A police bomb disposal unit needs a tracked robot that goes up to a suspect object in place of a person. It must look at the object, lift it away, or bring one of the unit's own tools to bear on it. The force's technical workshop will build and maintain the robots for its stations.

The robot rides in a van, climbs the van's ramp, and works in streets, yards and buildings, in rain, and is hosed down afterwards. The operator needs pictures ahead, behind and at the gripper. If power fails, the arm must hold its load. After an emergency stop nothing may move or fire, but pictures and radio must stay on. No single fault or command may fire a tool while someone is loading it.

It carries two tools at once, a recoilless disruptor and a gas burner, both with 40 mm shanks. It charges from the van's 24 V supply.

| Need | Target or limit |
|---|---|
| Number built | 20 a year |
| Payload at full reach | 20 kg |
| Reach ahead of the tracks, with payload | at least 1,400 mm |
| Stability on level ground | upright with that load on any side |
| Width | at most 850 mm |
| Length and height when travelling | at most 1,900 and 1,650 mm |
| Mass | at most 420 kg |
| Speed on the level | at least 3 km/h |
| Ramp; kerb | 30°; 150 mm |
| Jaw opening at the tips | at least 270 mm |
| Lockable stowage | at least 18 litres |
| Time on scene | 3 h, with 1 h of driving |
| Service life | 10 years, 60 outings a year, arm moving 20 min in each |
| Cost to build | about EUR 70,000 |

---

**What the brief asks of the machine**

Three cases size the robot: 20 kg held level at full reach, the 30° ramp, and a load held out sideways. I use a design mass of 400 kg, some 37 kg above my estimate of the parts. The arm's life is 10 × 60 × ⅓ h = 200 h, which is far below factory duty.

**Decisions**

1. **The turret stands forward, at x 200.** In the middle of the track's length it would lose 234 mm of reach ahead. The links are 675 mm, a cranked forearm of 569 mm from axis to axis, and 767 mm to the middle of the pads. That puts the load 2,011 mm from the turret axis and 1,603 mm ahead of the tracks. The price is weight on the front wheels.

2. **Heavy things lie low.** Two 12 V, 85 Ah AGM batteries weigh 53 kg. Lithium would be lighter but dearer, and here the weight is useful ballast. Sideways, arm and load tip the robot about the outer wheel rims with an estimated 670 N m. An estimated 298 kg of chassis resists with 298 × 9.81 × 0.358 = 1,047 N m. Over the back it is closer: the last road wheels stand only 520 mm behind the turret, and without ballast an estimated 560 to 610 N m would resist 540. That is too thin: a moving load could tip the robot over. So two steel bars of 14 kg each lie on the hull's floor, on average 672 mm ahead of those wheels. They add 28 × 9.81 × 0.672 = 185 N m, and at least 560 + 185 = 745 N m resists 540. Ahead, about the first road wheels, at least 1,250 N m resists an estimated 815. Wheels set 50 mm further back would save this weight, but would press their springs into the sprockets at full travel.

3. **Rotary drives sit inside the joints.** A linear actuator on a lever covers about 120°, but the shoulder turns 229°, from 14° below level in front to 35° below level behind. Turret, shoulder, elbow and wrist pitch share one 0.75 N m motor cartridge with brake and driver, on three sizes of cycloidal reducer. The needs below include an estimated arm weight of 62 kg.

| Joint | Need, N m | Reducer, N m | Motor × ratio, N m | Brake × ratio, N m |
|---|---|---|---|---|
| Shoulder | 960 | 1,200 | 1,903 | 1,269 |
| Elbow | 525 | 600 | 1,109 | 740 |
| Wrist pitch | 255 | 300 | 548 | 366 |

   The turret uses the elbow's reducer at 400 N m, which pushes sideways with 400 / 2.01 = 199 N at full reach. Wrist roll has a 50 N m gearmotor; 20 kg held 200 mm off its axis needs 39. That puts 39 / 0.006 / (1.5 × 16) = 270 MPa on the key of its 12 mm shaft, which has to be checked with the motor's maker.

4. **The turret has its own bearing.** The reducer's bearing would otherwise carry the whole tilting moment. An 80 × 165 × 22 crossed roller ring takes it: 2 × 960 / 0.124 m = 15.5 kN against 50.9 kN static. Four sliding pins pass only torque from the reducer. The ten M5 screws on the inner ring are the turret's tightest joint, at 4 × 960 / (10 × 0.097) = 4.0 kN each.

5. **Forks hold each drum on both sides.** The right cheek takes the reducer's output, the left one a ball bearing. Dowels carry the torque into upper arm and forearm. At the elbow, 600 N m over 76 mm gives 7.9 kN, or 70 MPa in a 12 mm pin.

6. **The forearm is cranked.** Its corner stands 114 mm outside the straight line from elbow to wrist. When folded, the forearm keeps up to that much further from the upper arm, and the gripper hangs ahead of the nose. The slope beyond the corner seats the caged dome camera.

7. **A ball screw shuts both jaws.** Its 11.5 kN works on 38 mm levers and gives 5,750 × 38 / 360 = 607 N at each pad. With friction of 0.5 that holds three times the payload. Each lever's fork prong is loaded to about 160 MPa with the jaws shut and 200 MPa wide open, so the levers are S355 steel. The pads' vee has a 25° front flank; with each jaw open 21° it still leans inward and keeps a round object in. Both tools are clamped on the lower jaw and run past the pads on either side. Their saddles stay on when a barrel comes out, so the aim is kept.

8. **The tracks are sprung.** Rigid wheels would pass every kerb edge on to arm and cameras. Each side has four road wheels on swing arms, and a trailing wheel rises about 22 mm. The idler's axis is 246 mm up, well above a 150 mm kerb. Sliding tensioners take up the track's stretch.

9. **Each track has a 1.5 kW, 40 to 1 drive.** The pair pulls 2 × 165 / 0.1225 m = 2,690 N. The ramp needs 1,960 N for the slope and about 270 N for rolling drag. At 75 rpm the 770 mm of track per turn gives 3.5 km/h. Separate tapered bearings take the sprocket's load, so the gearbox gives only torque.

10. **The deck splits at the turret.** A one-piece deck would be trapped under the arm. Each half unscrews with the arm in place. The tool box covers the battery hatch and is unscrewed to open it.

11. **Arm cables run outside, in a 30 mm conduit.** Hollow joints would need larger reducers. A slack loop serves turret and shoulder, at the cost of about 30 mm of width on the left. Drivers in the joints keep motor phases out of the plugs: each drum needs only 24 V and CAN. A slip ring feeds the jaw motor, and coiled leads feed the tools.

12. **Drive power and service power are separate.** The drive rail can draw 2 × 70 + 4 × 14 + 7 + 2 + 1 = 206 A, and 346 A for seconds, through a slow 250 A fuse and a contactor. The stop opens that contactor, so brakes close and tools go dead, while cameras and radios stay on their own rail. On that rail the nose and dome cameras could still turn after a stop. Both are therefore ordered with separate 24 V terminals for their motors, which hang on the drive rail behind the hand's 10 A fuse. That costs one more pair in the conduit. A shot needs the contactor, a key switch, an arm command and a fire command. Whoever loads keeps the key.

**Making twenty a year**

No piece justifies a casting die.

- **Hull, deck and box:** 5052 sheet, laser-cut, bent and TIG-welded. It takes the deck's 5 mm bend radius, where 6061-T6 would be likely to crack. The hull sides are 10 mm, with dowel holes reamed on the mill.
- **Hubs, cheeks, upper arm and blocks:** milled 6061, or 7075 for wheel arms, roller carriers, elbow and wrist cheeks, wrist hub and gripper blocks. Inner corners carry cutter radii, and dowel patterns are reamed in one set-up.
- **Forearm:** 8 mm laser-cut 6061 sides, dowelled and screwed. Welding would pull the dowel holes out of line.
- **Wheels, drum covers, tubes and housings:** turned aluminium. The tyres are vulcanised on.
- **Shafts, axles and pins:** C45, 42CrMo4 or hardened shaft steel, turned or ground. The turret's hollow shaft is 6061.
- **Jaw levers:** laser-cut, with stock left in the fork for milling.
- **Ballast bars:** S355 flat bar, sawn, drilled and tapped.
- **Small parts:** bronze bushes and slide blocks, coiled springs, pressed pads, a bent-wire cage.
- **Bought:** tracks, motors, reducers, brakes, bearings, dampers, batteries, drivers, radios, cameras, connectors and both tools.

**Assembly**

1. Weld the hull; fit posts, blocks, arms, wheels and idlers.
2. Fit the sprocket housings and track drives, then the ballast bars, electronics tray and panel fittings.
3. Lever on the tracks with the idlers drawn back; tension them.
4. Bolt in the turret drive, neck and bearing.
5. Fit both deck halves and the rear cover, then lower the batteries through the hatch.
6. Add upper arm, forearm and wrist, each on its right cheek first; close the fork with the left one.
7. Add gripper, tools, conduit and tool box.

**Check against the brief**

| Target | Verdict |
|---|---|
| 20 kg at full reach | to be tested; the rated torques exceed the estimated needs |
| Reach ahead | met, 1,603 mm |
| Stability | to be tested; estimated margin 1.6 sideways, 1.5 ahead and, with the ballast, 1.4 over the back |
| Width | met, about 770 mm over the conduit loop |
| Travelling length, height | met, about 1,685 and 1,500 mm |
| Mass | not shown until weighed; the parts are estimated at 363 kg |
| Speed | met, 3.5 km/h |
| Ramp | pull met; balance to be tested, and grip on a wet ramp, which needs a friction of tan 30° = 0.58 |
| Kerb | to be tested |
| Jaw opening | 301 mm, met for objects that fit between the barrels; wider ones need the tools taken off, which the buyer has yet to answer |
| Stowage | met, about 20 litres |
| Time on scene | to be tested; 2,040 Wh nominal against an estimated 850 Wh |
| Arm's life, 200 h | to be tested with the reducer's maker; for 600 h of driving, the life of tracks and drives has to be worked out, and the batteries need a date for renewal |
| Holding without power | to be tested; the brakes' rated torque covers shoulder, elbow and wrist pitch, if the slip clutches hold |
| Stop and firing | drives, camera motors and tools go dead by circuit, to be tested; the burner's valve must be one that shuts without supply; with the key out both poles of the firing supply are open, but a fault analysis has yet to show that no single fault fires a tool |
| Rain and hosing | to be tested; the hull breathes under its rear skirt, and the links' covers have no gaskets, so the units in the links are potted; the hull's power board and sockets aren't, and must be coated or sealed |
| Pictures ahead, behind and at the gripper | met ahead and behind; missed at the gripper when the wrist bends far inward, where the dome on the forearm loses sight of the pads; a small camera must go on the gripper, and its lead past the roll joint has to be worked out, as the slip ring is full |
| Two tools with 40 mm shanks | met |
| Charging from the van | to be tested; there is a 24 V, 20 A socket, but no charger on board, so each robot needs a charging lead for the van that holds one for 24 V AGM batteries, limited to 20 A; this lead isn't in the model yet |
| Cost | not costed, so the parts list must be priced before release; served by AGM batteries, one shared motor cartridge, and sheet and bar instead of castings |

These weak spots stay open. The reducers are built to order for short duty. The conduit loop can snag and needs a guard. The barrels reach at least 125 mm past the pads and get in the way of wide objects; unless the buyer agrees to take them off for these, their saddles must move further out. With the firing leads plugged in, roll stops at ±180°. Changing batteries or a track drive is a workshop job.

The model that follows doesn't have the gripper camera yet. It must be in it before release.

design.py (build123d, millimetres) builds the pieces and their assembly, and ends with product, the parts list, where each made piece names the folder of its shop programs. Its other words: bodies: what moves as one, the first standing still; joins: how the copies of a body hold; joints: a tree, each at 0 in the pose drawn; stops: copies that meet at the end of a range; loops: pins that close a linkage; couples: gears, screws, belts and cables; springs: their two ends; cables: drawn only; order: each copy with the way it comes from, and how far; show: about six seconds of the product at work; yearly: how many are made in a year; spec: the ratings, loads, sizes and flows of such a product; drives: what moves each axis; tools: tool points with their payload; tolerances: datums, sizes and fits that matter, by piece. Part 1 of 5:

FILE: design.py
"""Tracked bomb disposal robot. x runs to the rear, y to the robot's right, z up."""

import math
from collections import defaultdict, namedtuple
from contextlib import contextmanager

from build123d import *


# ---- Hull and deck
HULL_Y, HULL_SIDE_T, HULL_T, HULL_BEND = 210, 10, 6, 9
HULL_FRONT, HULL_REAR, HULL_FLOOR, HULL_TOP, HULL_CHINE = -66, 1030, 118, 437, 45
DECK_T, DECK_BEND, GASKET_T = 4, 5, 2
SKIRT_Y, SKIRT_Z, LEDGE_Y, RIDGE_Y, RIDGE_Z = 218, 385, 193, 95, 572
LEDGE_Z = HULL_TOP + GASKET_T + DECK_T
DECK_REAR, BROW_Y, BROW_Z, SLOPE_X, RIDGE_X, NOSE_Y = 901, 85, 470, 5, 105, 55
DECK_SEAM, NOSE_SCREWS, DECK_SCREWS, COVER_SCREWS = 200, (-30, 180), (220, 430, 660, 885), (925, 1000)
LAP_HALF, LAP_T, LAP_SCREW_X, LAP_SCREW_Z, LIP_SCREW_Y, LIP_SCREW_Z = 25, 6, 190, (471, 550), 134, 391
LAMP_Y, LAMP_Z, TAIL_Y, TAIL_Z = 117, 325, 165, 346
PANEL_Z, KEY_Y, STOP_Y, ISOLATOR_Y, CHARGE_Y, VENT_Y, VENT_Z = 350, -125, -80, 80, 0, 186, 370  # rear panel
AERIAL_X, AERIAL_Y, AERIAL_TOP = 995, 166, 1340
BOX_FRONT, BOX_REAR, BOX_Y, BOX_FLOOR, BOX_SEAM, BOX_TOP, BOX_T = 440, 895, 168, 462, 582, 605, 2
HANDLE_X, HANDLE_Z, LATCH_X, HINGE_Y, LID_OPEN = 678, 530, 828, 143, 100
HATCH_X, HATCH_Y, HATCH_T, HATCH_SCREWS = (450, 883), 152, 8, (465, 585, 770, 868)  # the opening under the box
BATTERY_X, BATTERY_L, BATTERY_W, BATTERY_H = 464, 260, 168, 215
PAN_T, PAN_GAP, POST_D, POST_Y, BAR_W, BAR_T, BAR_GAP = 3, 2, 14, 143, 26, 12, 4
RAIL_X, RAIL_Z, RAIL, BUFFER_Y, BUFFER_H, TRAY_T = (660, 985), 272, 20, 150, 15, 4
BALLAST_X, BALLAST_L, BALLAST_W, BALLAST_H, BALLAST_SCREW_Y = (17, 79), 370, 60, 80, (-150, 150)

# ---- Running gear
TRACK_Y, TRACK_W, CARCASS, TREAD, HORN, DRIVE_BAR, TRACK_PITCH, TRACK_BARS = 300, 140, 14, 16, 22, 18, 70, 40
WHEEL_D, ROLLER_D, IDLER_D, TYRE_T = 120, 104, 156, 6
WHEEL_Z = TREAD + CARCASS + WHEEL_D / 2
WHEEL_X = (20, 260, 490, 720)
ROLLER_X, ROLLER_Z, ROLLER_TRAVEL, ROLLER_BLOCK_Z = (220, 687), 343, 12, 240
IDLER_X, IDLER_Z, TENSIONER_X, TENSIONER_Z = -100.5, 246, 44, 307  # the idler stands where a new track is just taut
TAKE_UP, SLACKEN = 10, 15  # it goes so far forward for stretch, and back for fitting: 17 and 25 of the track's length
SPROCKET_X, SPROCKET_Z, SPROCKET_TEETH, SPROCKET_TIP, SPROCKET_ROOT, SPROCKET_T = 930, 190, 11, 116, 98, 15
BOSS_R, BOSS_HALF, WEB_HALF, DISC_IN, DISC_OUT, DISH, HUB_END = 27, 26, 17, 30, 58, 54, 70
HUB_PCD, PIVOT_CAP_PCD, HOUSING_PCD, SPROCKET_PCD = 36, 45, 104, 80
TRAILING_AXLE, TRAILING_EYE = (85, -122), (95, -76)  # from the arm's pivot
LEADING_AXLE, LEADING_EYE = (-110, -68), (-166, 26)
DAMPER_L, DAMPER_STROKE, DAMPER_LEAN, EYE_HALF, SPRING_TOP, SPRING_L = 140, 26, (53, 17, 17, 9.5), 6, 30, 90
CARRIER_FOOT, BLOCK_HALF = 36, 18
REACH = TRACK_Y - HULL_Y  # from the hull's side to the middle of the track

# ---- Arm. A link's frame: x along it, y across it in the arm's plane, z along the joint's axis to the right.
TURRET_X, NECK_D, NECK_TOP, SLEW_B, BASE_Z, BASE_T, BASE_L, BASE_W = 200, 171, 604, 22, 636, 28, 220, 314
PLATE_TOP, PLATE_T, BEAM_X, BEAM_T = RIDGE_Z - DECK_T, 15, 84, 8
SHOULDER_Z, UPPER_L, CRANK_L, LEG_L = 757, 675, 250, 365
UPPER_ANGLE, CRANK_ANGLE, LEG_ANGLE, HAND_ANGLE = 74, 190.5, 236, 238  # from +x toward +z
ARM_HALF, TUBE_HALF, TUBE_WALL, TUBE_FROM, TUBE_TO, LUG_TO, COVER_T, SIDE_T = 40, 53, 6, 135, 550, 225, 3, 8
CRANK_HALF, CRANK_FROM, LEG_END, STUB_END = 54, 68, 281, 68
Drum = namedtuple("Drum", "d half body pcd screw output output_pcd output_screw bearing cheek cap cap_pcd cap_screw cap_screws ratio")
SHOULDER = Drum(160, 100, 132, 146, 6, 120, 84, 12, "6005", 40, 106, 92, 4, 8, 2537)
ELBOW = Drum(124, 60, 100, 112, 5, 92, 66, 8, "6005", 24, 84, 72, 3, 4, 1479)
WRIST = Drum(104, 60, 84, 94, 4, 76, 56, 6, "6905", 22, 72, 62, 3, 4, 731)
CHEEK_GAP, CAP_T, REDUCER_BACK, TIE_PCD, BRAKE_PCD, SHIELD_BACK, FLANGE_SCREWS = 2, 10, 12, 76, 40, -25, 16
ROLL_FLANGE, ROLL_BEARING, ROLL_END = 250, 294, 318
PALM, PALM_T, JAW_PIVOT, JAW_U, JAW_IN, JAW_T, JAW_END, JAW_OPEN, BRIDGE, BRIDGE_T = 372, 12, 407, 38, 50, 5, 805, 21, 456, 20
LEVER_Y, LEVER_T, LEVER_SCREWS = (51, -62), 10, (440, 500, 610, 700)
BARREL_Y, BARREL_D, SADDLE_AT, SADDLE_T, SADDLE_SCREWS, BARREL_END = 67, 40, (575, 618), 15, (-37, 30), 945
FINGER_FROM, FINGER_TO, FINGER_HALF, FINGER_SCREWS, PAD_T = 715, 820, 30, (735, 785), 6
NOTCH_AT, NOTCH_DEPTH, NOTCH_FRONT, NOTCH_REAR = 776, 16, 25, 10  # the pads' vee: its front flank still holds a round thing in with the jaws wide open
CONDUIT_D, BRANCH_D = 30, 15

# ---- Standard sizes
PITCH = {3: 0.5, 4: 0.7, 5: 0.8, 6: 1, 8: 1.25, 10: 1.5, 12: 1.75}
CLEARANCE = {3: 3.4, 4: 4.5, 5: 5.5, 6: 6.6, 8: 9, 10: 11, 12: 13.5}
CAP_HEAD = {3: 5.5, 4: 7, 5: 8.5, 6: 10, 8: 13, 10: 16, 12: 18}
COUNTERBORE = {3: 6.5, 4: 8, 5: 9.5, 6: 11, 8: 14, 10: 18, 12: 20}
HEX_KEY = {3: 2.5, 4: 3, 5: 4, 6: 5, 8: 6, 10: 8, 12: 10}
CLINCH_HOLE = 5.4  # for M4
TIGHT, SLIP = -0.02, 0.02  # reamed holes for an m6 dowel: in the piece that keeps it, and in the one that goes over it
ONE_PAIR, FAR_APART = 0.02, 0.05  # zones of position for dowel holes that are reamed in one set-up on the mill: of a single pair or circle, and of two pairs far apart
EDGE_BREAK = 0.3  # on cut edges that a hand meets
SEAL_FLAT = 1.2  # depth of the flat on a round wall that a socket seals on
BEARINGS = {"6004": (20, 42, 12), "6005": (25, 47, 12), "6905": (25, 42, 9), "6800": (10, 19, 5)}

AL, AL_SHEET, AL_STRONG = "aluminium 6061-T6", "aluminium 5052-H32", "aluminium 7075-T6"
STAINLESS, STEEL, ALLOY = "stainless steel 303", "structural steel S355", "alloy steel 42CrMo4"
BLACK, RUBBER, PLASTIC = "#26272a paint", "black rubber", "#202123 plastic"
CUT = Mode.SUBTRACT
X, Y, Z = Vector(1, 0, 0), Vector(0, 1, 0), Vector(0, 0, 1)
LEFT, RIGHT = -1, 1


# ---- Sketches and features

def polar(radius, degrees):
    return Vector(radius * math.cos(math.radians(degrees)), radius * math.sin(math.radians(degrees)))


def facing(at, way, x=None):
    """A place at a point, with its z along way."""
    return Location(Plane(origin=at, x_dir=x, z_dir=way))


def ring(pcd, count, z, start=0, way=1):
    """Places on a bolt circle; way is where their mouths look."""
    return [facing(polar(pcd / 2, start + 360 * k / count) + Z * z, Z * way, X) for k in range(count)]


def spots(points, z, way=1):
    return [facing((x, y, z), Z * way, X) for x, y in points]


def corner(before, at, after, radius):
    """Start, middle and end of the arc that rounds a corner."""
    a, b = (before - at).normalized(), (after - at).normalized()
    half = math.acos(a.dot(b)) / 2
    return at + a * (radius / math.tan(half)), at + (a + b).normalized() * (radius / math.sin(half) - radius), at + b * (radius / math.tan(half))


def joined(turns):
    """The face inside a round of corners, each one point or the three points of an arc."""
    edges = []
    for turn, following in zip(turns, turns[1:] + turns[:1]):
        if len(turn) == 3:
            edges.append(Edge.make_three_point_arc(*turn))
        if (turn[-1] - following[0]).length > 1e-6:
            edges.append(Edge.make_line(turn[-1], following[0]))
    face = Face(Wire(edges))
    return face if face.normal_at().Z > 0 else -face


def outline(*corners):
    """A sketch through corners (x, y) or (x, y, radius)."""
    at = [Vector(c[0], c[1]) for c in corners]
    return joined([corner(at[k - 1], at[k], at[(k + 1) % len(at)], c[2]) if len(c) > 2 and c[2] else (at[k],) for k, c in enumerate(corners)])


def oblong(x0, x1, y0, y1, radius=0):
    return outline((x0, y0, radius), (x1, y0, radius), (x1, y1, radius), (x0, y1, radius))


def mirrored(*half):
    """Corners on the +y side, and the same on the other."""
    return outline(*half, *[(c[0], -c[1], *c[2:]) for c in reversed(half)])


def wraps(circles):
    """For a band round circles (x, y, radius), listed anticlockwise: where it meets and leaves each, in degrees."""
    leave = [math.degrees(math.atan2(b[1] - a[1], b[0] - a[0]) - math.acos((a[2] - b[2]) / math.dist(a[:2], b[:2]))) for a, b in zip(circles, circles[1:] + circles[:1])]
    return [(leave[k - 1], leave[k - 1] + (leave[k] - leave[k - 1]) % 360) for k in range(len(circles))]


def band(*circles):
    """The sketch that a band round these circles encloses."""
    return joined([tuple(Vector(x, y) + polar(r, a) for a in ((on, (on + off) / 2, off) if r else (on,))) for (x, y, r), (on, off) in zip(circles, wraps(circles))])


def slot(a, b, width):
    return band((*a, width / 2), (*b, width / 2))


def disc(d, x=0, y=0):
    return Face(Wire(Edge.make_circle(d / 2, Plane((x, y, 0)))))


def blended(*faces, radius):
    """Sketches as one, with the corners between them rounded."""
    face = faces[0].fuse(*faces[1:]).clean().faces()[0]
    kinks = []
    for vertex in face.vertices():
        ways = [e.tangent_at(end) for e in face.edges() for end in (0, 1) if (e.position_at(end) - Vector(vertex)).length < 1e-4]
        if abs(ways[0].dot(ways[1])) < 0.9999:
            kinks.append(vertex)
    return face.fillet_2d(radius, kinks)


def section(*steps, edge=0.5):
    """Half the section of a turned piece, anticlockwise through (diameter, z). Square outer corners get a chamfer of edge, or of a third value."""
    at, points = [Vector(s[0] / 2, s[1]) for s in steps], []
    for k, step in enumerate(steps):
        a, b = at[k - 1] - at[k], at[(k + 1) % len(at)] - at[k]
        size = step[2] if len(step) > 2 else edge
        if step[0] and size and a.cross(b).Z < 0 and abs(a.dot(b)) < 1e-6 and min(a.length, b.length) > 1.9 * size:
            points += [at[k] + a.normalized() * size, at[k] + b.normalized() * size]
        else:
            points.append(at[k])
    return Plane.XZ * outline(*[(p.X, p.Y) for p in points])


def sleeve(bore, d, z0, z1, edge=0.5):
    return section((bore, z0), (d, z0), (d, z1), (bore, z1), edge=edge)


def raised(sketch, z0, z1, mode=Mode.ADD, plane=Plane.XY):
    extrude(plane.offset(z0) * sketch, z1 - z0, dir=plane.z_dir, mode=mode)


def rod(d, z0, z1, mode=Mode.ADD):
    with Locations((0, 0, (z0 + z1) / 2)):
        Cylinder(d / 2, abs(z1 - z0), mode=mode)


def block(x0, x1, y0, y1, z0, z1, mode=Mode.ADD):
    with Locations(((x0 + x1) / 2, (y0 + y1) / 2, (z0 + z1) / 2)):
        Box(abs(x1 - x0), abs(y1 - y0), abs(z1 - z0), mode=mode)


def cone(d0, d1, z0, z1, mode=Mode.ADD):
    with Locations((0, 0, (z0 + z1) / 2)):
        Cone(d0 / 2, d1 / 2, z1 - z0, mode=mode)


def holes(at, d, depth):
    with Locations(*at):
        rod(d, -depth, 0, CUT)


def tapped(at, d, depth):
    """Blind threads, with the tap drill's run-out under them."""
    holes(at, d, depth)
    holes(at, round(d - PITCH[d] + 0.01, 1), depth + 2 * PITCH[d])


def counterbored(at, d, depth, sink=None):
    holes(at, CLEARANCE[d], depth)
    holes(at, COUNTERBORE[d], sink or d + 0.5)


def countersunk(at, d, depth):
    """For ISO 10642 screws."""
    holes(at, CLEARANCE[d], depth)
    with Locations(*at):
        cone(d, 2.24 * d, -0.62 * d, 0, CUT)


def lead_in(at, d, size=0.5):
    with Locations(*at):
        cone(d - 1, d + 2 * size, -size - 0.5, 0, CUT)


def reamed(at, d, depth):
    """Blind dowel holes, with a lead-in, and the drill's run-out under them."""
    holes(at, d, depth)
    holes(at, round(d - 0.2, 1), depth + 1)
    lead_in(at, d, 0.3)


def cut_edges(sheet, thickness):
    """The square edges along a sheet's outline, on both its faces."""
    normals = defaultdict(list)
    for face in sheet.faces():
        for edge in face.outer_wire().edges():
            normals[edge].append(face.normal_at(edge @ 0.5))
    return [edge for edge, beside in normals.items() if abs(beside[0].dot(beside[-1])) < 0.01 and edge.length > thickness + 0.1]


def brushed(edges, size):
    """Breaks the cut edges of a sheet that is too long for the tumbler; a size of 0 leaves them as the laser does."""
    if size:
        chamfer(edges, size)


def sunk(at, depth):
    return [place * Pos(0, 0, -depth) for place in at]


def folded(path, thickness, radius, spans, plane=Plane.XY, edge=0):
    """Bent sheet. path is one face of it, drawn on plane, with the metal on its left; spans says how far each of its points reaches along the plane's normal; edge is the break of its cut edges."""
    at, solids = [Vector(*p) for p in path], []
    spans = spans if isinstance(spans, list) else [spans] * len(at)
    ways = [(b - a).normalized() for a, b in zip(at, at[1:])]
    lefts = [Z.cross(way) * thickness for way in ways]
    turns = [(at[0],), *[corner(at[k - 1], at[k], at[k + 1], radius + thickness * (ways[k - 1].cross(ways[k]).Z > 0)) for k in range(1, len(at) - 1)], (at[-1],)]
    for k, left in enumerate(lefts):
        a, b = turns[k][-1], turns[k + 1][0]
        leg = Face(Wire.make_polygon([a + Z * spans[k][0], b + Z * spans[k + 1][0], b + Z * spans[k + 1][1], a + Z * spans[k][1]]))
        solids.append(Solid.extrude(leg, left))
        if k:
            start, middle, end = turns[k]
            back = (end + left, middle + (left + lefts[k - 1]).normalized() * thickness, start + lefts[k - 1])
            solids.append(Solid.extrude(Pos(0, 0, spans[k][0]) * joined([turns[k], back]), Z * (spans[k][1] - spans[k][0])))
    sheet = solids[0].fuse(*solids[1:]).clean()
    return plane * (sheet.chamfer(edge, None, cut_edges(sheet, thickness)) if edge else sheet)


# ---- The parts list

pieces = {}


def title(function):
    return function.__name__[5:].replace("_", " ").capitalize()


def made(material, finish=BLACK, **more):
    def listed(function):
        pieces[title(function)] = {"folder": function.__name__[5:], "material": material, "finish": finish, **more}
        return function
    return listed


def bought(name, grams, finish=BLACK, material="aluminium", **more):
    def listed(function):
        pieces[title(function)] = {"bought": name, "grams": grams, "finish": finish, "material": material, **more}
        return function
    return listed


def threads(at, d, depth, male=False, pitch=None):
    return [{"male": male, "d": d, "pitch": pitch or PITCH[d], "from": list(p.position), "to": list((p * Pos(0, 0, -depth)).position)} for p in at]


ORIGIN = [Location()]


# ---- Standard parts

def hexagon(across):
    return outline(*[tuple(polar(across / math.sqrt(3), 60 * k))[:2] for k in range(6)])


def cap_screw(d, length):
    with BuildPart() as screw:
        revolve(section((0, -length), (d, -length), (d, 0), (CAP_HEAD[d], 0, 0), (CAP_HEAD[d], d), (0, d), edge=0.1 * d), Axis.Z)
        raised(hexagon(HEX_KEY[d]), 0.45 * d, d, CUT)
    return screw.part


def button_screw(d, length):
    with BuildPart() as screw:
        revolve(section((0, -length), (d, -length), (d, 0), (1.8 * d, 0, 0), (1.8 * d, 0.1 * d), (1.45 * d, 0.37 * d), (0.9 * d, 0.55 * d), (0, 0.55 * d), edge=0.1 * d), Axis.Z)
        raised(hexagon(0.62 * d), 0.2 * d, d, CUT)
    return screw.part


def sunk_screw(d, length):
    with BuildPart() as screw:
        revolve(section((0, -length), (d, -length), (d, -0.62 * d), (2.24 * d, 0), (0, 0), edge=0.1 * d), Axis.Z)
        raised(hexagon(0.62 * d), -0.45 * d, 0, CUT)
    return screw.part


def bolt(d, length):
    with BuildPart() as screw:
        revolve(sleeve(0, d, -length, 0.5, edge=0.1 * d), Axis.Z)
        raised(hexagon(CAP_HEAD[d]), 0, 0.66 * d)
    return screw.part


def set_screw(d, length):
    with BuildPart() as screw:
        revolve(sleeve(0, d, -length, 0, edge=0.1 * d), Axis.Z)
        raised(hexagon(d / 2), -0.4 * d, 0, CUT)
    return screw.part


def dowel(d, length):
    with BuildPart() as pin:
        revolve(sleeve(0, d, 0, length), Axis.Z)
    return pin.part


def thin_nut(d):
    with BuildPart() as nut:
        raised(hexagon(CAP_HEAD.get(d, 1.5 * d)), 0, d / 2)
        rod(d, 0, d, CUT)
    return nut.part


def lock_nut(d):
    with BuildPart() as nut:
        raised(hexagon(1.5 * d), 0, 0.92 * d)
        cone(1.4 * d, 1.2 * d, 0.92 * d, 1.22 * d)
        rod(d, 0, 2 * d, CUT)
    return nut.part


def clinch_nut():
    with BuildPart() as nut:
        revolve(section((4, -0.9), (CLINCH_HOLE, -0.9), (CLINCH_HOLE, 0), (7.9, 0), (7.9, 2), (4, 2), edge=0), Axis.Z)
    return nut.part


def washer(bore, d, thickness):
    with BuildPart() as flat:
        revolve(sleeve(bore, d, 0, thickness, 0), Axis.Z)
    return flat.part


def bearing_ring(number, outer):
    bore, d, width = BEARINGS[number]
    split = bore + 0.32 * (d - bore)
    with BuildPart() as race:
        revolve(sleeve(split + 0.1, d, 0, width, 0.3) if outer else sleeve(bore, split, 0, width, 0.3), Axis.Z)
    return race.part


def parallel_key(width, height, length):
    """DIN 6885 A: along z, its back on x = 0."""
    with BuildPart() as key:
        raised(slot((0, (width - length) / 2), (0, (length - width) / 2), width), 0, height, plane=Plane.YZ)
    return key.part


def keyseat(d, width, depth, length, z):
    raised(slot((0, z + (width - length) / 2), (0, z + (length - width) / 2), width), d / 2 - depth, d / 2 + 1, CUT, Plane.YZ)


def lip_seal(bore, d, width):
    with BuildPart() as seal:
        revolve(section((bore, 0), (bore + 4, 0), (bore + 4, width - 2), (d - 5, width - 2), (d - 5, 0), (d, 0, 0.5), (d, width, 0.5), (bore + 2, width), (bore, 2), edge=0), Axis.Z)
    return seal.part


def o_ring(bore, cord):
    with BuildPart() as seal:
        Torus((bore + cord) / 2, cord / 2)
    return seal.part


# ---- Wheels: twin discs on a live axle, with the arm between them

def wheel_disc(d):
    rim = d - 2 * TYRE_T
    with BuildPart() as wheel:
        revolve(section((20.03, BOSS_HALF), (26, BOSS_HALF), (26, DISC_IN), (rim, DISC_IN, 0), (rim, DISC_OUT, 0), (rim - 10, DISC_OUT), (rim - 16, DISH), (20.03, DISH)), Axis.Z)
        tapped(ring(HUB_PCD, 4, DISH, 45), 4, 11)
    return wheel.part


def tyre(d):
    with BuildPart() as rubber:  # vulcanised on the blasted and primed rim
        revolve(section((d - 2 * TYRE_T, DISC_IN), (d, DISC_IN, 1.5), (d, DISC_OUT, 1.5), (d - 2 * TYRE_T, DISC_OUT), edge=0), Axis.Z)
    return rubber.part


@made(AL)
def make_road_wheel():
    return wheel_disc(WHEEL_D)


@made(AL)
def make_roller_wheel():
    return wheel_disc(ROLLER_D)


@made(AL)
def make_idler_wheel():
    return wheel_disc(IDLER_D)


@made("rubber NR", RUBBER)
def make_road_tyre():
    return tyre(WHEEL_D)


@made("rubber NR", RUBBER)
def make_roller_tyre():
    return tyre(ROLLER_D)


@made("rubber NR", RUBBER)
def make_idler_tyre():
    return tyre(IDLER_D)


HUB_SCREWS = ring(HUB_PCD, 4, HUB_END, 45)
AXLE_WASHER_T = 3  # ISO 7089, between the lock nut and the inner disc


@made("steel C45")
def make_wheel_axle():
    with BuildPart() as axle:  # 20 k5 for the bearings, M16 for the lock nut
        revolve(section((0, -79), (16, -79, 1.5), (16, -56), (13, -56), (13, -52), (20, -52), (20, DISH), (50, DISH), (50, HUB_END, 1.5), (0, HUB_END)), Axis.Z)
        countersunk(HUB_SCREWS, 4, HUB_END - DISH)
    return axle.part


SEAT, WHEEL_SEAT = BOSS_HALF - BEARINGS["6004"][2], BEARINGS["6004"][1] - 0.03


@made(STAINLESS, "stainless steel")
def make_bearing_spacer():
    with BuildPart() as spacer:
        revolve(sleeve(20.1, 26, -SEAT, SEAT), Axis.Z)
    return spacer.part


def both_faces(points, half):
    return spots(points, half) + spots(points, -half, -1)


def wheel_seats(at):
    """Seats for two 6004 bearings, N7."""
    holes(spots([at], BOSS_HALF), 37, 2 * BOSS_HALF)
    holes(both_faces([at], BOSS_HALF), WHEEL_SEAT, BOSS_HALF - SEAT)
    lead_in(both_faces([at], BOSS_HALF), WHEEL_SEAT)


# ---- Suspension

BUSH_HALF, PIVOT_SEAL = 18, (30, 37, 4)
EYE_D, ARM_PILOT, BLOCK_PILOT, EYE_THREAD = 10, 8, 13, 13  # a damper's shoulder screw is sunk in a pilot, which takes its shear and bending


def swing_arm(axle, eye, web, ear, pad):
    bosses = [disc(2 * BOSS_R), disc(2 * BOSS_R, *axle)]
    with BuildPart() as arm:
        raised(blended(web, *bosses, ear, radius=9), -WEB_HALF, -EYE_HALF)
        raised(blended(web, *bosses, radius=9), -EYE_HALF, WEB_HALF)
        raised(pad, -BOSS_HALF, -WEB_HALF)
        with Locations((0, 0), axle):
            rod(2 * BOSS_R, -BOSS_HALF, BOSS_HALF)
        wheel_seats(axle)
        rod(30, -BOSS_HALF, BOSS_HALF, CUT)
        holes(both_faces([(0, 0)], BOSS_HALF), PIVOT_SEAL[1], BOSS_HALF - BUSH_HALF)
        lead_in(both_faces([(0, 0)], BUSH_HALF), 30)
        tapped(ring(PIVOT_CAP_PCD, 4, BOSS_HALF, 45) + ring(PIVOT_CAP_PCD, 4, -BOSS_HALF, 45, -1), 3, 8)  # it fits either side
        holes(spots([eye], -EYE_HALF), 8, BOSS_HALF - EYE_HALF)
        holes(spots([eye], -EYE_HALF), EYE_D, ARM_PILOT)
    return arm.part


@made(AL_STRONG)
def make_trailing_arm():
    ear, pad = band((*TRAILING_AXLE, 11), (*TRAILING_EYE, 11), (42, -60, 11)), blended(slot(TRAILING_AXLE, TRAILING_EYE, 20), disc(2 * BOSS_R, *TRAILING_AXLE), radius=9)
    return swing_arm(TRAILING_AXLE, TRAILING_EYE, slot((0, 0), TRAILING_AXLE, 36), ear, pad)


@made(AL_STRONG)
def make_leading_arm():
    return swing_arm(LEADING_AXLE, LEADING_EYE, band((0, 0, 12), (-140, 0, 12), (*LEADING_AXLE, 18)), slot((-136, -4), LEADING_EYE, 22), disc(20, *LEADING_EYE))


@made("steel C45")
def make_pivot_post():
    inner, outer = REACH - BUSH_HALF - 0.1, REACH + BUSH_HALF + 0.1
    collar = PIVOT_SEAL[0]
    with BuildPart() as post:  # M20 inside the hull; the journal's waist holds grease, and a 41 spanner holds the post
        revolve(section((0, -36), (20, -36, 1.8), (20, -12), (16.4, -12), (16.4, -8), (20, -8), (20, 0), (48, 0), (48, inner - 12, 2), (collar, inner - 12), (collar, inner, 1), (24.9, inner),
                        (24.9, REACH - 2), (23, REACH - 2), (23, REACH + 4), (24.9, REACH + 4), (24.9, outer, 1), (0, outer)), Axis.Z)
        for side in (LEFT, RIGHT):
            block(side * 20.5, side * 25, -20, 20, 12, 34, CUT)
        tapped(spots([(0, 0)], outer), 6, 17)
    return post.part


@made("phosphor bronze", "bronze")
def make_pivot_bush():
    with BuildPart() as bush:  # its bore closes by 0.04 when it is pressed in
        revolve(sleeve(25, 30.05, -BUSH_HALF, BUSH_HALF), Axis.Z)
    return bush.part


@bought("shaft seal 30 x 37 x 4, single lip", 4, RUBBER, "rubber NBR")
def make_pivot_seal():
    shaft, d, width = PIVOT_SEAL
    lip = shaft - 0.8
    with BuildPart() as seal:  # its lip points outward and presses on the post's collar
        revolve(section((lip, 0), (shaft + 1, 0), (shaft + 3, 2.5), (d - 2.5, 2.5), (d - 2.5, 0), (d, 0), (d, width), (shaft + 2, width), (lip, 0.8), edge=0), Axis.Z)
    return seal.part


@made("stainless steel 304", "stainless steel")
def make_pivot_washer():
    with BuildPart() as retainer:
        rod(34, 0, 6)
        countersunk(spots([(0, 0)], 6), 6, 6)
    return retainer.part


PIVOT_CAP_SCREWS = ring(PIVOT_CAP_PCD, 4, 5, 45)


@made(AL_SHEET)
def make_pivot_cap():
    with BuildPart() as cap:  # the room under it is packed with grease
        rod(2 * BOSS_R + 1, 0, 5)
        countersunk(PIVOT_CAP_SCREWS, 3, 5)
    return cap.part


DAMPER_BLOCK_SCREWS = spots([(26, 0), (54, 0)], 0, -1)


@made(AL)
def make_damper_block():
    with BuildPart() as bracket:
        raised(band((0, 0, 11), (24, -15, 4), (65, -17, 2), (65, 17, 2), (24, 15, 4)), 0, REACH - EYE_HALF)
        tapped(spots([(0, 0)], REACH - EYE_HALF), 8, BLOCK_PILOT + EYE_THREAD + 2)
        holes(spots([(0, 0)], REACH - EYE_HALF), EYE_D, BLOCK_PILOT)
        tapped(DAMPER_BLOCK_SCREWS, 8, 17)
    return bracket.part


DAMPER = "oil damper for a coil-over spring, 140 between 10 mm eyes, 26 stroke, with rubber bump stop"


def damper_eye(z):
    with Locations(facing((0, 0, z), Y)):
        rod(18, 0.1 - EYE_HALF, EYE_HALF - 0.1)  # 21.5 over its corners: the spring collar passes
        rod(EYE_D + 0.05, -EYE_HALF, EYE_HALF, CUT)


@bought(DAMPER, 130, "#8fa3b3 paint", threads=threads([Pos(0, 0, -15)], 24, 19, True, 1.5))
def make_damper_body():
    with BuildPart() as body:
        revolve(section((10.1, -88), (22, -88), (22, -34), (24, -34), (24, -15), (11, -15), (11, -7), (0, -7), (0, -48), (16.1, -48), (16.1, -82), (10.1, -82)), Axis.Z)
        damper_eye(0)
    return body.part


@bought(DAMPER, 110, "blackened steel", "steel")
def make_damper_rod():
    seat = -SPRING_TOP - SPRING_L
    with BuildPart() as piston:
        revolve(section((0, 7 - DAMPER_L), (11, 7 - DAMPER_L), (11, seat - 4), (36, seat - 4), (36, seat), (24, seat), (20, -DAMPER_STROKE - 88), (10, -DAMPER_STROKE - 88), (10, -82), (16, -82), (16, -76), (0, -76)), Axis.Z)
        damper_eye(-DAMPER_L)
    return piston.part


@made(AL, "aluminium")
def make_spring_collar():
    with BuildPart() as collar:  # M24 x 1.5: it sets the preload
        revolve(sleeve(24, 36, 0, 8), Axis.Z)
    return collar.part


WHEEL_SPRING = {"wire": 5.5, "outer": 36, "active_coils": 7, "free_length": 96, "fitted_length": SPRING_L}  # 47 N/mm; drawn at full droop, 1 to 2 mm above the ride height
ROLLER_SPRING = {"wire": 3.5, "outer": 26, "active_coils": 5, "free_length": 58, "fitted_length": ROLLER_Z - CARRIER_FOOT - ROLLER_BLOCK_Z - BLOCK_HALF}


def coil(spring):
    with BuildPart() as wound:
        revolve(sleeve(spring["outer"] - 2 * spring["wire"], spring["outer"], 0, spring["fitted_length"], 0), Axis.Z)
    return wound.part


@made("spring steel", "blackened steel")
def make_wheel_spring():
    return coil(WHEEL_SPRING)


@made("spring steel", "blackened steel")
def make_roller_spring():
    return coil(ROLLER_SPRING)


def shoulder_screw(pilot):
    length = 2 * EYE_HALF + pilot
    with BuildPart() as screw:
        revolve(section((0, -length - EYE_THREAD), (8, -length - EYE_THREAD), (8, -length - 3), (6.2, -length - 3), (6.2, -length), (EYE_D - 0.02, -length, 0.2), (EYE_D - 0.02, 0), (16, 0), (16, 7), (0, 7)), Axis.Z)
        raised(hexagon(5), 2.5, 8, CUT)
    return screw.part


@bought("socket shoulder screw ISO 7379, shoulder 10 x 20, thread M8 x 13, class 12.9, zinc flake ISO 10683", 27, "zinc steel", "alloy steel 12.9", threads=threads([Pos(0, 0, -23)], 8, 10, True))
def make_shoulder_screw():
    return shoulder_screw(ARM_PILOT)


@bought("socket shoulder screw ISO 7379, shoulder 10 x 25, thread M8 x 13, class 12.9, zinc flake ISO 10683", 30, "zinc steel", "alloy steel 12.9", threads=threads([Pos(0, 0, -28)], 8, 10, True))
def make_long_shoulder_screw():
    return shoulder_screw(BLOCK_PILOT)


# ---- Return rollers on sprung plungers, and the idler's tensioner

@made(AL_STRONG)
def make_roller_carrier():
    with BuildPart() as carrier:
        raised(band((0, 0, BOSS_R), (-13, 4 - CARRIER_FOOT, 4), (13, 4 - CARRIER_FOOT, 4)), -BOSS_HALF, BOSS_HALF)
        wheel_seats((0, 0))
        holes([facing((0, -CARRIER_FOOT, 0), -Y)], 14, 11)
    return carrier.part


PLUNGER_PIN = ROLLER_BLOCK_Z - ROLLER_Z + CARRIER_FOOT


@made(STAINLESS, "stainless steel")
def make_roller_plunger():
    with BuildPart() as plunger:  # its slot takes the pin that ends its travel
        revolve(section((0, PLUNGER_PIN - BLOCK_HALF - 1), (13.95, PLUNGER_PIN - BLOCK_HALF - 1, 1), (13.95, -1), (14.04, 0), (14.04, 10), (0, 10)), Axis.Z)
        raised(slot((0, PLUNGER_PIN + 0.1), (0, PLUNGER_PIN + ROLLER_TRAVEL - 0.1), 6.2), -8, 8, CUT, Plane.YZ)
    return plunger.part


ROLLER_BLOCK_SCREWS, PLUNGER_BUSH, PLUNGER_WIPER = spots([(0, -9), (0, 9)], 0, -1), (14, 16, 10), (14, 20, 3)


@bought("wrapped composite bush 14 x 16 x 10, bronze back, runs dry", 4, "bronze", "bronze with PTFE")
def make_plunger_bush():
    return washer(*PLUNGER_BUSH)


@bought("wiper ring 14 x 20 x 3", 1, RUBBER, "rubber NBR")
def make_plunger_wiper():
    return washer(*PLUNGER_WIPER)


@made(AL)
def make_roller_block():
    with BuildPart() as guide:
        raised(oblong(-16, 16, -BLOCK_HALF, BLOCK_HALF), 0, REACH + 16)
        holes([facing((0, BLOCK_HALF, REACH), Y)], PLUNGER_BUSH[1], 2 * BLOCK_HALF)
        holes([facing((0, BLOCK_HALF, REACH), Y)], PLUNGER_WIPER[1], PLUNGER_WIPER[2])
        holes(spots([(0, 0)], REACH + 16), 5.98, 32)
        tapped(ROLLER_BLOCK_SCREWS, 8, 17)
    return guide.part


TONGUE_HALF, TONGUE_H, TONGUE_END, CLAMP_SCREWS, GUIDE_HALF, GUIDE_END, LUG_X, LUG_T = 10, 26, 86, (20, 64), 19, 78, 104, 12
TENSIONER_SCREWS, TENSIONER_DOWELS = spots([(x, 0) for x in (28, 58, 88)], 0, -1), spots([(x, 0) for x in (10, 106)], 0, -1)


@made(AL_STRONG)
def make_idler_arm():
    rise, reach, knee, half = TENSIONER_Z - IDLER_Z, TENSIONER_X - IDLER_X, 96, TONGUE_H / 2 - 0.05
    end = reach + TONGUE_END
    neck = outline((9, -12), (knee + 5, rise - half, 12), (end, rise - half, 3), (end, rise + half, 3), (knee - 5, rise + half, 20), (-9, 12))
    with BuildPart() as arm:
        raised(blended(neck, disc(2 * BOSS_R), radius=9), -TONGUE_HALF, TONGUE_HALF)
        rod(2 * BOSS_R, -BOSS_HALF, BOSS_HALF)
        wheel_seats((0, 0))
        for x in CLAMP_SCREWS:
            raised(slot((reach + x - SLACKEN, rise), (reach + x + TAKE_UP, rise), 10.5), -TONGUE_HALF, TONGUE_HALF, CUT)
    return arm.part


ADJUSTER = facing((LUG_X + LUG_T, 0, REACH), X)


@made(AL)
def make_tensioner_block():
    face = REACH - TONGUE_HALF
    with BuildPart() as bracket:  # the channel takes the idler's moment, and two dowels pass it to the hull
        raised(oblong(0, LUG_X + LUG_T, -GUIDE_HALF, GUIDE_HALF), 0, REACH + TONGUE_HALF)
        block(0, LUG_X, -GUIDE_HALF, GUIDE_HALF, REACH - 2, REACH + TONGUE_HALF, CUT)
        block(0, LUG_X, -TONGUE_H / 2, TONGUE_H / 2, face, REACH, CUT)
        block(GUIDE_END, LUG_X, -GUIDE_HALF, GUIDE_HALF, face, REACH, CUT)
        tapped(spots([(x, 0) for x in CLAMP_SCREWS], face), 10, 25)
        tapped(TENSIONER_SCREWS, 8, 17)
        reamed(TENSIONER_DOWELS, 10 + SLIP, 17)
        holes([ADJUSTER], 8, LUG_T)
    return bracket.part


# ---- Track and sprocket

TRACK_WHEELS = [(SPROCKET_X, SPROCKET_Z, SPROCKET_TIP), *[(x, ROLLER_Z, ROLLER_D / 2) for x in reversed(ROLLER_X)],
                (IDLER_X, IDLER_Z, IDLER_D / 2), (WHEEL_X[0], WHEEL_Z, WHEEL_D / 2), (WHEEL_X[-1], WHEEL_Z, WHEEL_D / 2)]
CORD = 6.5  # the steel cords lie so far inside the carcass


def track_line(depth):
    return band(*[(x, z, r + depth) for x, z, r in TRACK_WHEELS])


def track_places(phase):
    """A place on the track's inner face at each pitch, counted from the back of the sprocket: x along the track, y outward."""
    circles, runs = [(x, z, r + CORD) for x, z, r in TRACK_WHEELS], []
    for (x, z, r), (on, off), after in zip(circles, wraps(circles), circles[1:] + circles[:1]):
        start, end = Vector(x, z) + polar(r, off), Vector(*after[:2]) + polar(after[2], off)
        runs.append((math.radians(off - on) * r, lambda s, x=x, z=z, r=r, on=on: (Vector(x, z) + polar(r, on + math.degrees(s / r)), on + math.degrees(s / r))))
        runs.append(((end - start).length, lambda s, start=start, off=off: (start + polar(s, off + 90), off)))
    length = sum(run[0] for run in runs)
    first, found = math.radians(-wraps(circles)[0][0] % 360) * circles[0][2], []
    for k in range(TRACK_BARS):
        s = (first + (k + phase) * TRACK_PITCH) % length
        for run, point in runs:
            if 0 <= s < run:
                at, normal = point(s)
                found.append(Location(at - polar(CORD, normal), (0, 0, normal - 90)))
            s -= run
    return found


@bought("rubber track 140 wide, 40 pitches of 70, steel cord, with drive bars and two rows of guide horns", 14500, "#2b2b2b rubber", "rubber NR")
def make_track():
    half = TRACK_W / 2
    with BuildPart() as lug:
        raised(outline((-21, CARCASS - 6), (21, CARCASS - 6), (21, CARCASS), (12, CARCASS + TREAD, 10), (-12, CARCASS + TREAD, 10), (-21, CARCASS)), 12, half - 1)
        raised(outline((half - 1, CARCASS + 2), (half - 1, CARCASS + TREAD), (half - 9, CARCASS + TREAD)), -25, 25, CUT, Plane((0, 0, 0), Z, -X))
    with BuildPart() as bar:
        raised(outline((-23, 3), (-23, 0), (-11, -DRIVE_BAR), (11, -DRIVE_BAR), (23, 0), (23, 3)), -12, 12)
        for side in (LEFT, RIGHT):
            raised(outline((-14, 3), (-14, 0), (-6, -HORN), (6, -HORN), (14, 0), (14, 3)), 12 * side, 28 * side)
    with BuildPart() as track:
        raised(track_line(CARCASS) - track_line(0), -half, half)
        with Locations(*track_places(0.5)):
            add(bar.part)
        with Locations(*track_places(0.5), *[place * Rot(0, 180, 0) for place in track_places(0)]):
            add(lug.part)
    return track.part


HUB_FROM, HUB_FACE, HUB_RECESS = REACH - 26, REACH + 30, REACH + 22
SPROCKET_SCREWS = ring(SPROCKET_PCD, 4, HUB_FACE, 20)


@made("steel C45")
def make_sprocket():
    step = 360 / SPROCKET_TEETH
    tooth = [(SPROCKET_ROOT, -9, 5), (SPROCKET_TIP, -3, 3), (SPROCKET_TIP, 3, 3), (SPROCKET_ROOT, 9, 5)]  # the track lies on the tips, its bars between them
    window = outline(*[(*tuple(polar(r, a))[:2], rounding) for r, a, rounding in ((56, -19, 4), (82, -23, 5), (84, 0, 45), (82, 23, 5), (56, 19, 4))])
    with BuildPart() as wheel:
        raised(outline(*[(*tuple(polar(r, k * step + a))[:2], rounding) for k in range(SPROCKET_TEETH) for r, a, rounding in tooth]), 0, SPROCKET_T)
        for k in range(6):
            raised(Rot(0, 0, 60 * k + 10) * window, 0, SPROCKET_T, CUT)
        rod(60.3, 0, SPROCKET_T, CUT)
        holes(ring(SPROCKET_PCD, 4, SPROCKET_T, 20), 10, SPROCKET_T)
    return wheel.part


@made("steel C45")
def make_sprocket_hub():
    seat = REACH + SPROCKET_T / 2
    with BuildPart() as hub:  # keyway DIN 6885, 10 x 8
        revolve(section((35, HUB_FROM), (60, HUB_FROM), (60, seat), (104, seat), (104, HUB_FACE, 2), (48, HUB_FACE), (48, HUB_RECESS), (35, HUB_RECESS)), Axis.Z)
        block(0, 20.8, -5, 5, HUB_FROM, HUB_RECESS, CUT)
        holes(SPROCKET_SCREWS, CLEARANCE[10], HUB_FACE - seat)
    return hub.part


@made(STEEL)
def make_hub_washer():
    with BuildPart() as retainer:
        rod(47, 0, 10)
        countersunk(spots([(0, 0)], 10), 10, 10)
    return retainer.part


SHAFT_KEYS, TAPER_AT, TAPER_B, SEAL_AT = (-34, HUB_FROM + 24), (-4, 48), 19, 53


@made(ALLOY, "steel")
def make_sprocket_shaft():
    inner, outer, end = TAPER_AT[0] + TAPER_B, TAPER_AT[1] - TAPER_B, HUB_RECESS - 0.5
    with BuildPart() as shaft:  # 40 m6 for the cones
        revolve(section((0, -60), (34.96, -60, 1), (34.96, -6), (40.02, -6, 1), (40.02, inner), (48, inner), (48, outer), (40.02, outer), (40.02, HUB_FROM, 1), (34.96, HUB_FROM), (34.96, end, 1), (0, end)), Axis.Z)
        for z in SHAFT_KEYS:
            keyseat(35, 10, 5, 40, z)
        tapped(spots([(0, 0)], end), 10, 22)
    return shaft.part


HOUSING_SCREWS, SHIM_T = ring(HOUSING_PCD, 6, 12), 1


@made(AL)
def make_sprocket_housing():
    with BuildPart() as housing:  # 68 N7 for the cups, 62 H8 for the seal; its spigot stops 2 short of the drive, which is clamped on the hull
        revolve(section((67.97, 2 - HULL_SIDE_T), (80, 2 - HULL_SIDE_T), (80, 0), (124, 0), (124, 12), (84, 12), (84, SEAL_AT + 8, 1), (62, SEAL_AT + 8), (62, SEAL_AT), (58, SEAL_AT), (58, TAPER_AT[1]), (67.97, TAPER_AT[1])), Axis.Z)
        holes(HOUSING_SCREWS, CLEARANCE[8], 12)
    return housing.part


TAPER = "tapered roller bearing 32008, 40 x 68 x 19"


@bought(TAPER, 100, "ground steel", "bearing steel")
def make_taper_cup():
    with BuildPart() as cup:
        revolve(section((57, 0), (68, 0, 1), (68, 14.5), (64, 14.5)), Axis.Z)
    return cup.part


@bought(TAPER, 170, "ground steel", "bearing steel")
def make_taper_cone():
    with BuildPart() as rollers:
        revolve(section((40, 1), (57.4, 1), (63.9, 14.5), (52, TAPER_B), (40, TAPER_B, 1)), Axis.Z)
    return rollers.part


@bought("shim ring 58 x 68, from a set of 0.3 to 1.7 in steps of 0.05", 7, "steel", "steel")
def make_bearing_shim():
    return washer(58, 67.8, SHIM_T)  # chosen by measuring from the hull's inner face to the cup, for 0 to 0.05 of end play


@bought("shaft seal 40 x 62 x 7, double lip", 18, RUBBER, "rubber NBR")
def make_sprocket_seal():
    return lip_seal(40, 62, 7)


@bought("parallel key DIN 6885 A 10 x 8 x 40", 24, "steel", "steel")
def make_sprocket_key():
    return parallel_key(10, 8, 40)


TRACK_DRIVE = "track drive: brushless motor 24 V 1.5 kW 3000 rpm, spring brake, encoder, right-angle gearbox 40 to 1, 165 N m, hollow output 35"
TRACK_DRIVE_SCREWS = ring(HOUSING_PCD, 6, -HULL_SIDE_T)


@bought(TRACK_DRIVE, 15800, "#5b6770 paint", threads=threads(TRACK_DRIVE_SCREWS, 8, 16))
def make_track_drive():
    with BuildPart() as unit:
        raised(oblong(-62, 62, -62, 62, 18), -155, -HULL_SIDE_T)
        rod(67.92, -HULL_SIDE_T, TAPER_AT[0] - SHIM_T)  # its pilot holds the shim and the inner cup
        with Locations(facing((0, 0, -95), -X)):
            rod(116, 62, 76)
            rod(108, 76, 225)  # motor
            rod(100, 225, 270)  # brake
            rod(70, 270, 290)  # encoder
        rod(58, -80, 0, CUT)
        rod(66, -50, -40, CUT)
        holes(TRACK_DRIVE_SCREWS, 8, 16)
    return unit.part


@bought(TRACK_DRIVE, 1200, "steel", "steel")
def make_track_drive_output():
    with BuildPart() as output:
        revolve(sleeve(35, 57.9, -79.9, -HULL_SIDE_T), Axis.Z)
        revolve(sleeve(50, 65.9, -49.95, -40.05), Axis.Z)
        block(0, 20.8, -5, 5, -80, 0, CUT)
    return output.part


Station = namedtuple("Station", "arm pivot axle eye top lean")
STATIONS = []
for wheel_x, lean in zip(WHEEL_X, DAMPER_LEAN):
    arm_name, axle_at, eye_at = ("Trailing arm", TRAILING_AXLE, TRAILING_EYE) if STATIONS else ("Leading arm", LEADING_AXLE, LEADING_EYE)
    pivot_at = Vector(wheel_x, WHEEL_Z) - Vector(*axle_at)
    STATIONS.append(Station(arm_name, pivot_at, Vector(wheel_x, WHEEL_Z), pivot_at + Vector(*eye_at), pivot_at + Vector(*eye_at) + polar(DAMPER_L, 90 - lean), lean))


# ---- Hull: a bent floor between two side plates, welded

INSIDE_Y, FLOOR_TOP, SQUEEZE = HULL_Y - HULL_SIDE_T, HULL_FLOOR + HULL_T, GASKET_T / 8
HULL_LINE = [(HULL_FRONT, HULL_TOP), (HULL_FRONT, HULL_FLOOR + HULL_CHINE), (HULL_FRONT + HULL_CHINE, HULL_FLOOR),
             (HULL_REAR - HULL_CHINE, HULL_FLOOR), (HULL_REAR, HULL_FLOOR + HULL_CHINE), (HULL_REAR, HULL_TOP - 5)]
HEAD_LAMPS = [facing((HULL_FRONT, side * LAMP_Y, LAMP_Z), -X) for side in (LEFT, RIGHT)]
TAIL_LAMPS = [facing((HULL_REAR, side * TAIL_Y, TAIL_Z), X) for side in (LEFT, RIGHT)]
HULL_CAMERAS = [facing((HULL_FRONT, 0, LAMP_Z), -X), facing((HULL_REAR, 0, 250), X)]
ARMING_KEY, STOP_BUTTON, ISOLATOR, CHARGE_SOCKET = [facing((HULL_REAR, y, PANEL_Z), X, Y) for y in (KEY_Y, STOP_Y, ISOLATOR_Y, CHARGE_Y)]
BATTERY_VENT = facing((HULL_REAR, VENT_Y, VENT_Z), X, Y)
LIP_SCREWS = [facing((HULL_FRONT - DECK_T, side * LIP_SCREW_Y, LIP_SCREW_Z), -X) for side in (LEFT, RIGHT)]
POSTS = [(BATTERY_X, side * POST_Y) for side in (LEFT, RIGHT)]
POST_SCREWS = spots(POSTS, HULL_FLOOR, -1)
BALLAST_SCREWS = spots([(x, y) for x in BALLAST_X for y in BALLAST_SCREW_Y], HULL_FLOOR, -1)
SIDE_DOWELS = spots([(TENSIONER_X + pin.position.X, TENSIONER_Z) for pin in TENSIONER_DOWELS], HULL_SIDE_T / 2)


@made(AL_SHEET)
def make_hull_floor():
    with BuildPart() as floor:
        add(folded(HULL_LINE, HULL_T, HULL_BEND, (-INSIDE_Y, INSIDE_Y), Plane.XZ))
        holes(HEAD_LAMPS + [CHARGE_SOCKET], 20, HULL_T)  # M20 x 1.5
        holes(TAIL_LAMPS + HULL_CAMERAS + [BATTERY_VENT], 16, HULL_T)  # M16 x 1.5
        holes([ARMING_KEY, STOP_BUTTON, ISOLATOR], 22.5, HULL_T)
        holes(sunk(LIP_SCREWS, DECK_T), 4, HULL_T)
        countersunk(POST_SCREWS + BALLAST_SCREWS, 6, HULL_T)
    return floor.part

def side_screws():
    """Where the blocks are screwed to a side plate."""
    blocks = [(s.top, DAMPER_BLOCK_SCREWS) for s in STATIONS] + [(Vector(x, ROLLER_BLOCK_Z), ROLLER_BLOCK_SCREWS) for x in ROLLER_X] + [(Vector(TENSIONER_X, TENSIONER_Z), TENSIONER_SCREWS)]
    return [tuple(at + screw.position)[:2] for at, screws_at in blocks for screw in screws_at]


@made(AL_SHEET)
def make_hull_side():
    rounding = HULL_BEND + HULL_T
    with BuildPart() as plate:
        raised(outline(HULL_LINE[0], *[(*p, rounding) for p in HULL_LINE[1:-1]], HULL_LINE[-1], (HULL_REAR - 5, HULL_TOP)), -HULL_SIDE_T / 2, HULL_SIDE_T / 2)
        top = HULL_SIDE_T / 2
        holes(spots([tuple(s.pivot)[:2] for s in STATIONS], top), 20.3, HULL_SIDE_T)
        holes(spots(side_screws() + [(x, RAIL_Z) for x in RAIL_X], top), CLEARANCE[8], HULL_SIDE_T)
        holes(SIDE_DOWELS, 10 + TIGHT, HULL_SIDE_T)
        with Locations((SPROCKET_X, SPROCKET_Z)):
            rod(80.3, -top, top, CUT)
            holes(ring(HOUSING_PCD, 6, top), CLEARANCE[8], HULL_SIDE_T)
        tapped([facing((x, HULL_TOP, 0), Y) for x in NOSE_SCREWS + DECK_SCREWS + COVER_SCREWS], 4, 12)
    return plate.part


@made("rubber EPDM", RUBBER)
def make_deck_gasket():
    with BuildPart() as strip:  # the deck's screws squeeze it by a fifth
        raised(oblong(HULL_FRONT + 1, HULL_REAR - 6, -5.5, 5.5, 1), -SQUEEZE, GASKET_T + SQUEEZE)
        holes(spots([(x, 0) for x in NOSE_SCREWS + DECK_SCREWS + COVER_SCREWS], GASKET_T + 1), CLEARANCE[4], GASKET_T + 2)
    return strip.part


SLOPE = (RIDGE_Z - LEDGE_Z) / (LEDGE_Y - RIDGE_Y)
SLOPE_OUT = Vector(0, SLOPE, 1).normalized()  # the right slope's normal


def slope_y(z, under=0):
    """How far from the middle the deck's slope lies at a height, or a line so far under it."""
    return LEDGE_Y - (z - LEDGE_Z) / SLOPE - under / SLOPE_OUT.Y


@made(AL_SHEET)
def make_turret_beam():
    top = PLATE_TOP - PLATE_T
    with BuildPart() as beam:
        raised(outline((-INSIDE_Y, 345), (INSIDE_Y, 345), (INSIDE_Y, 425), (slope_y(425, 14), 425), (slope_y(top, 14), top), (-slope_y(top, 14), top), (-slope_y(425, 14), 425), (-INSIDE_Y, 425)), -BEAM_T / 2, BEAM_T / 2)
        raised(outline((-100, 385, 20), (100, 385, 20), (45, 500, 20), (-45, 500, 20)), -BEAM_T, BEAM_T, CUT)
    return beam.part


SLEW_OUTER_PCD, SLEW_INNER_PCD, READER_R = 148, 97, 65.5
RIDGE_SCREWS = [(x, y) for x in (-68, 68) for y in (-74, 74)]


@made(AL_SHEET)
def make_turret_plate():
    with BuildPart() as plate:
        raised(oblong(-94, 100, -86, 86, 6), -PLATE_T, 0)
        rod(ELBOW.body + 0.3, -PLATE_T, 0, CUT)
        holes(ring(ELBOW.pcd, FLANGE_SCREWS, 0, 180 / FLANGE_SCREWS) + ring(SLEW_OUTER_PCD, 10, 0, 18) + spots(RIDGE_SCREWS, 0), 5, PLATE_T)
        holes(spots([(READER_R, 0)], 0), 4.5, PLATE_T)
    return plate.part


# ---- Deck: two bent shells that meet at the turret's neck, so that either comes off with the arm in place

BROW = Vector(HULL_FRONT, BROW_Y, BROW_Z - DECK_T)  # corners of the nose on its inner side, right half
CHEEK = Vector(HULL_FRONT, LEDGE_Y - 2, LEDGE_Z - DECK_T)
FOOT = Vector(SLOPE_X, slope_y(LEDGE_Z - DECK_T, DECK_T), LEDGE_Z - DECK_T)
CREST = Vector(RIDGE_X, slope_y(PLATE_TOP, DECK_T), PLATE_TOP)
FACET_OUT = (CREST - BROW).cross(FOOT - BROW).normalized()
TIP = CREST + Vector(-FACET_OUT.Y / FACET_OUT.X, 1, 0) * (NOSE_Y - CREST.Y)
RIDGE_END, SLOPE_END = [CREST + (toward - CREST).normalized() * 4.5 for toward in (TIP, FOOT)]  # the facet's point is cut off at the bend
NOSE_CAMERA_SCREWS = spots([(88, -22), (88, 22)], PLATE_TOP, -1)
WELL_Y = BOX_Y + 4.5


def ledge_screws(xs):
    return spots([(x, side * (HULL_Y - HULL_SIDE_T / 2)) for x in xs for side in (LEFT, RIGHT)], LEDGE_Z)


DECK_RIM = [(SKIRT_Y, SKIRT_Z), (SKIRT_Y, LEDGE_Z), (LEDGE_Y, LEDGE_Z), (RIDGE_Y, RIDGE_Z)]
DECK_HAT, SEAM_GAP = DECK_RIM + [(-y, z) for y, z in reversed(DECK_RIM)], 0.5  # the sealant in the seam and round the neck is left out


def on_slope(side, x, z):
    return facing((x, side * slope_y(z), z), (0, side * SLOPE_OUT.Y, SLOPE_OUT.Z), X)


OUTLET = on_slope(LEFT, 222, 497)
LAP_SCREWS = [on_slope(side, LAP_SCREW_X, z) for side in (LEFT, RIGHT) for z in LAP_SCREW_Z]


@made(AL_SHEET)
def make_deck(edge=EDGE_BREAK):
    beside_box = DECK_RIM[:3] + [(WELL_Y, LEDGE_Z + SLOPE * (LEDGE_Y - WELL_Y))]
    with BuildPart() as deck:
        add(folded(DECK_HAT, DECK_T, DECK_BEND, (DECK_SEAM + SEAM_GAP, BOX_FRONT - 1), Plane.YZ))
        add(folded(beside_box, DECK_T, DECK_BEND, (BOX_FRONT - 1, DECK_REAR), Plane.YZ))
        add(folded([(-y, z) for y, z in reversed(beside_box)], DECK_T, DECK_BEND, (BOX_FRONT - 1, DECK_REAR), Plane.YZ))
        holes(spots([(TURRET_X, 0)], RIDGE_Z), NECK_D + 2, DECK_T)
        holes(spots([(TURRET_X + x, y) for x, y in RIDGE_SCREWS if x > 0], RIDGE_Z), CLEARANCE[5], DECK_T)
        brushed(cut_edges(deck.part, DECK_T), edge)
        countersunk(ledge_screws(DECK_SCREWS), 4, DECK_T)
        holes([OUTLET], 32.4, DECK_T)  # for M32
    return deck.part


@made(AL_SHEET)
def make_deck_nose(edge=EDGE_BREAK):
    fronts = [HULL_FRONT, HULL_FRONT, SLOPE_X + 2.8, RIDGE_X - 1.5]  # the slope ends on the facet's edge
    with BuildPart() as nose:
        add(folded(DECK_HAT, DECK_T, DECK_BEND, [(x, DECK_SEAM - SEAM_GAP) for x in fronts + fronts[::-1]], Plane.YZ))
        raised(mirrored((TIP.X, NOSE_Y), (RIDGE_END.X, RIDGE_END.Y), (RIDGE_X, RIDGE_END.Y)), PLATE_TOP, RIDGE_Z)
        for side in (LEFT, RIGHT):  # the ledge runs on to the front plate
            raised(outline(*[(x, side * y) for x, y in ((HULL_FRONT, LEDGE_Y + 1), (SLOPE_X - 8, LEDGE_Y + 1), (SLOPE_X + 3, LEDGE_Y + 4), (SLOPE_X + 3, SKIRT_Y - 9), (HULL_FRONT, SKIRT_Y - 9))]), LEDGE_Z - DECK_T, LEDGE_Z)
        holes(spots([(TURRET_X, 0)], RIDGE_Z), NECK_D + 2, DECK_T)
        holes(spots([(TURRET_X + x, y) for x, y in RIDGE_SCREWS if x < 0], RIDGE_Z) + NOSE_CAMERA_SCREWS + LAP_SCREWS, CLEARANCE[5], DECK_T)
        holes([NOSE_CAMERA_LEAD], 8.5, DECK_T)
        brushed([e for e in cut_edges(nose.part, DECK_T) if e.center().X > RIDGE_X or e.center().Z < SKIRT_Z + 1], edge)  # the others are welded
        countersunk(ledge_screws(NOSE_SCREWS), 4, DECK_T)
    return nose.part


def up_slope(z):
    """From the outlet to a height, along the slope."""
    return (z - OUTLET.position.Z) / SLOPE_OUT.Y


@made(AL_SHEET)
def make_deck_lap():
    with BuildPart() as strip:  # welded under the deck's edge, it carries the nose's; the notch clears the outlet's nut
        raised(oblong(DECK_SEAM - LAP_HALF, DECK_SEAM + LAP_HALF, up_slope(LEDGE_Z + 6), up_slope(RIDGE_Z - 12), 3), -LAP_T / 2, LAP_T / 2)
        holes(spots([(OUTLET.position.X, 0)], LAP_T / 2), 50, LAP_T)
        holes(spots([(LAP_SCREW_X, up_slope(z)) for z in LAP_SCREW_Z], LAP_T / 2), 5, LAP_T)
    return strip.part


NOSE_CAMERA_LEAD = facing((88, 0, RIDGE_Z), Z)


def other_side(point):
    return Vector(point.X, -point.Y, point.Z)


def facet_plane(corners):
    """The plane through a plate's inner corners, which are listed anticlockwise from outside."""
    return Plane(corners[0], corners[1] - corners[0], (corners[1] - corners[0]).cross(corners[2] - corners[0]))


def facet(corners):
    flat = [facet_plane(corners).to_local_coords(c) for c in corners]
    with BuildPart() as plate:
        raised(outline(*[(c.X, c.Y) for c in flat]), 0, DECK_T)
    return plate.part


GLACIS = [BROW, other_side(BROW), other_side(TIP), TIP]
UPPER_FACET = [BROW, TIP, RIDGE_END, SLOPE_END, FOOT]
VALLEY = DECK_T * FACET_OUT.cross(facet_plane([BROW, FOOT, CHEEK]).z_dir).length / (CHEEK - BROW).cross((FOOT - BROW).normalized()).length
LOWER_FACET = [BROW + (CHEEK - BROW) * VALLEY, FOOT + (CHEEK - FOOT) * VALLEY, CHEEK]  # set back from the hollow seam


@made(AL_SHEET)
def make_glacis():
    return facet(GLACIS)


@made(AL_SHEET)
def make_upper_facet():
    return facet(UPPER_FACET)


@made(AL_SHEET)
def make_lower_facet():
    return facet(LOWER_FACET)


def cross_wall(*half, screws=()):
    """A plate across the deck, from its corners (y, z) on the right."""
    with BuildPart() as wall:
        raised(outline(*half, *[(-c[0], *c[1:]) for c in reversed(half)]), 0, DECK_T)
        if screws:
            holes(spots([tuple(screw.position)[1:] for screw in screws], DECK_T), CLEARANCE[4], DECK_T)
    return wall.part
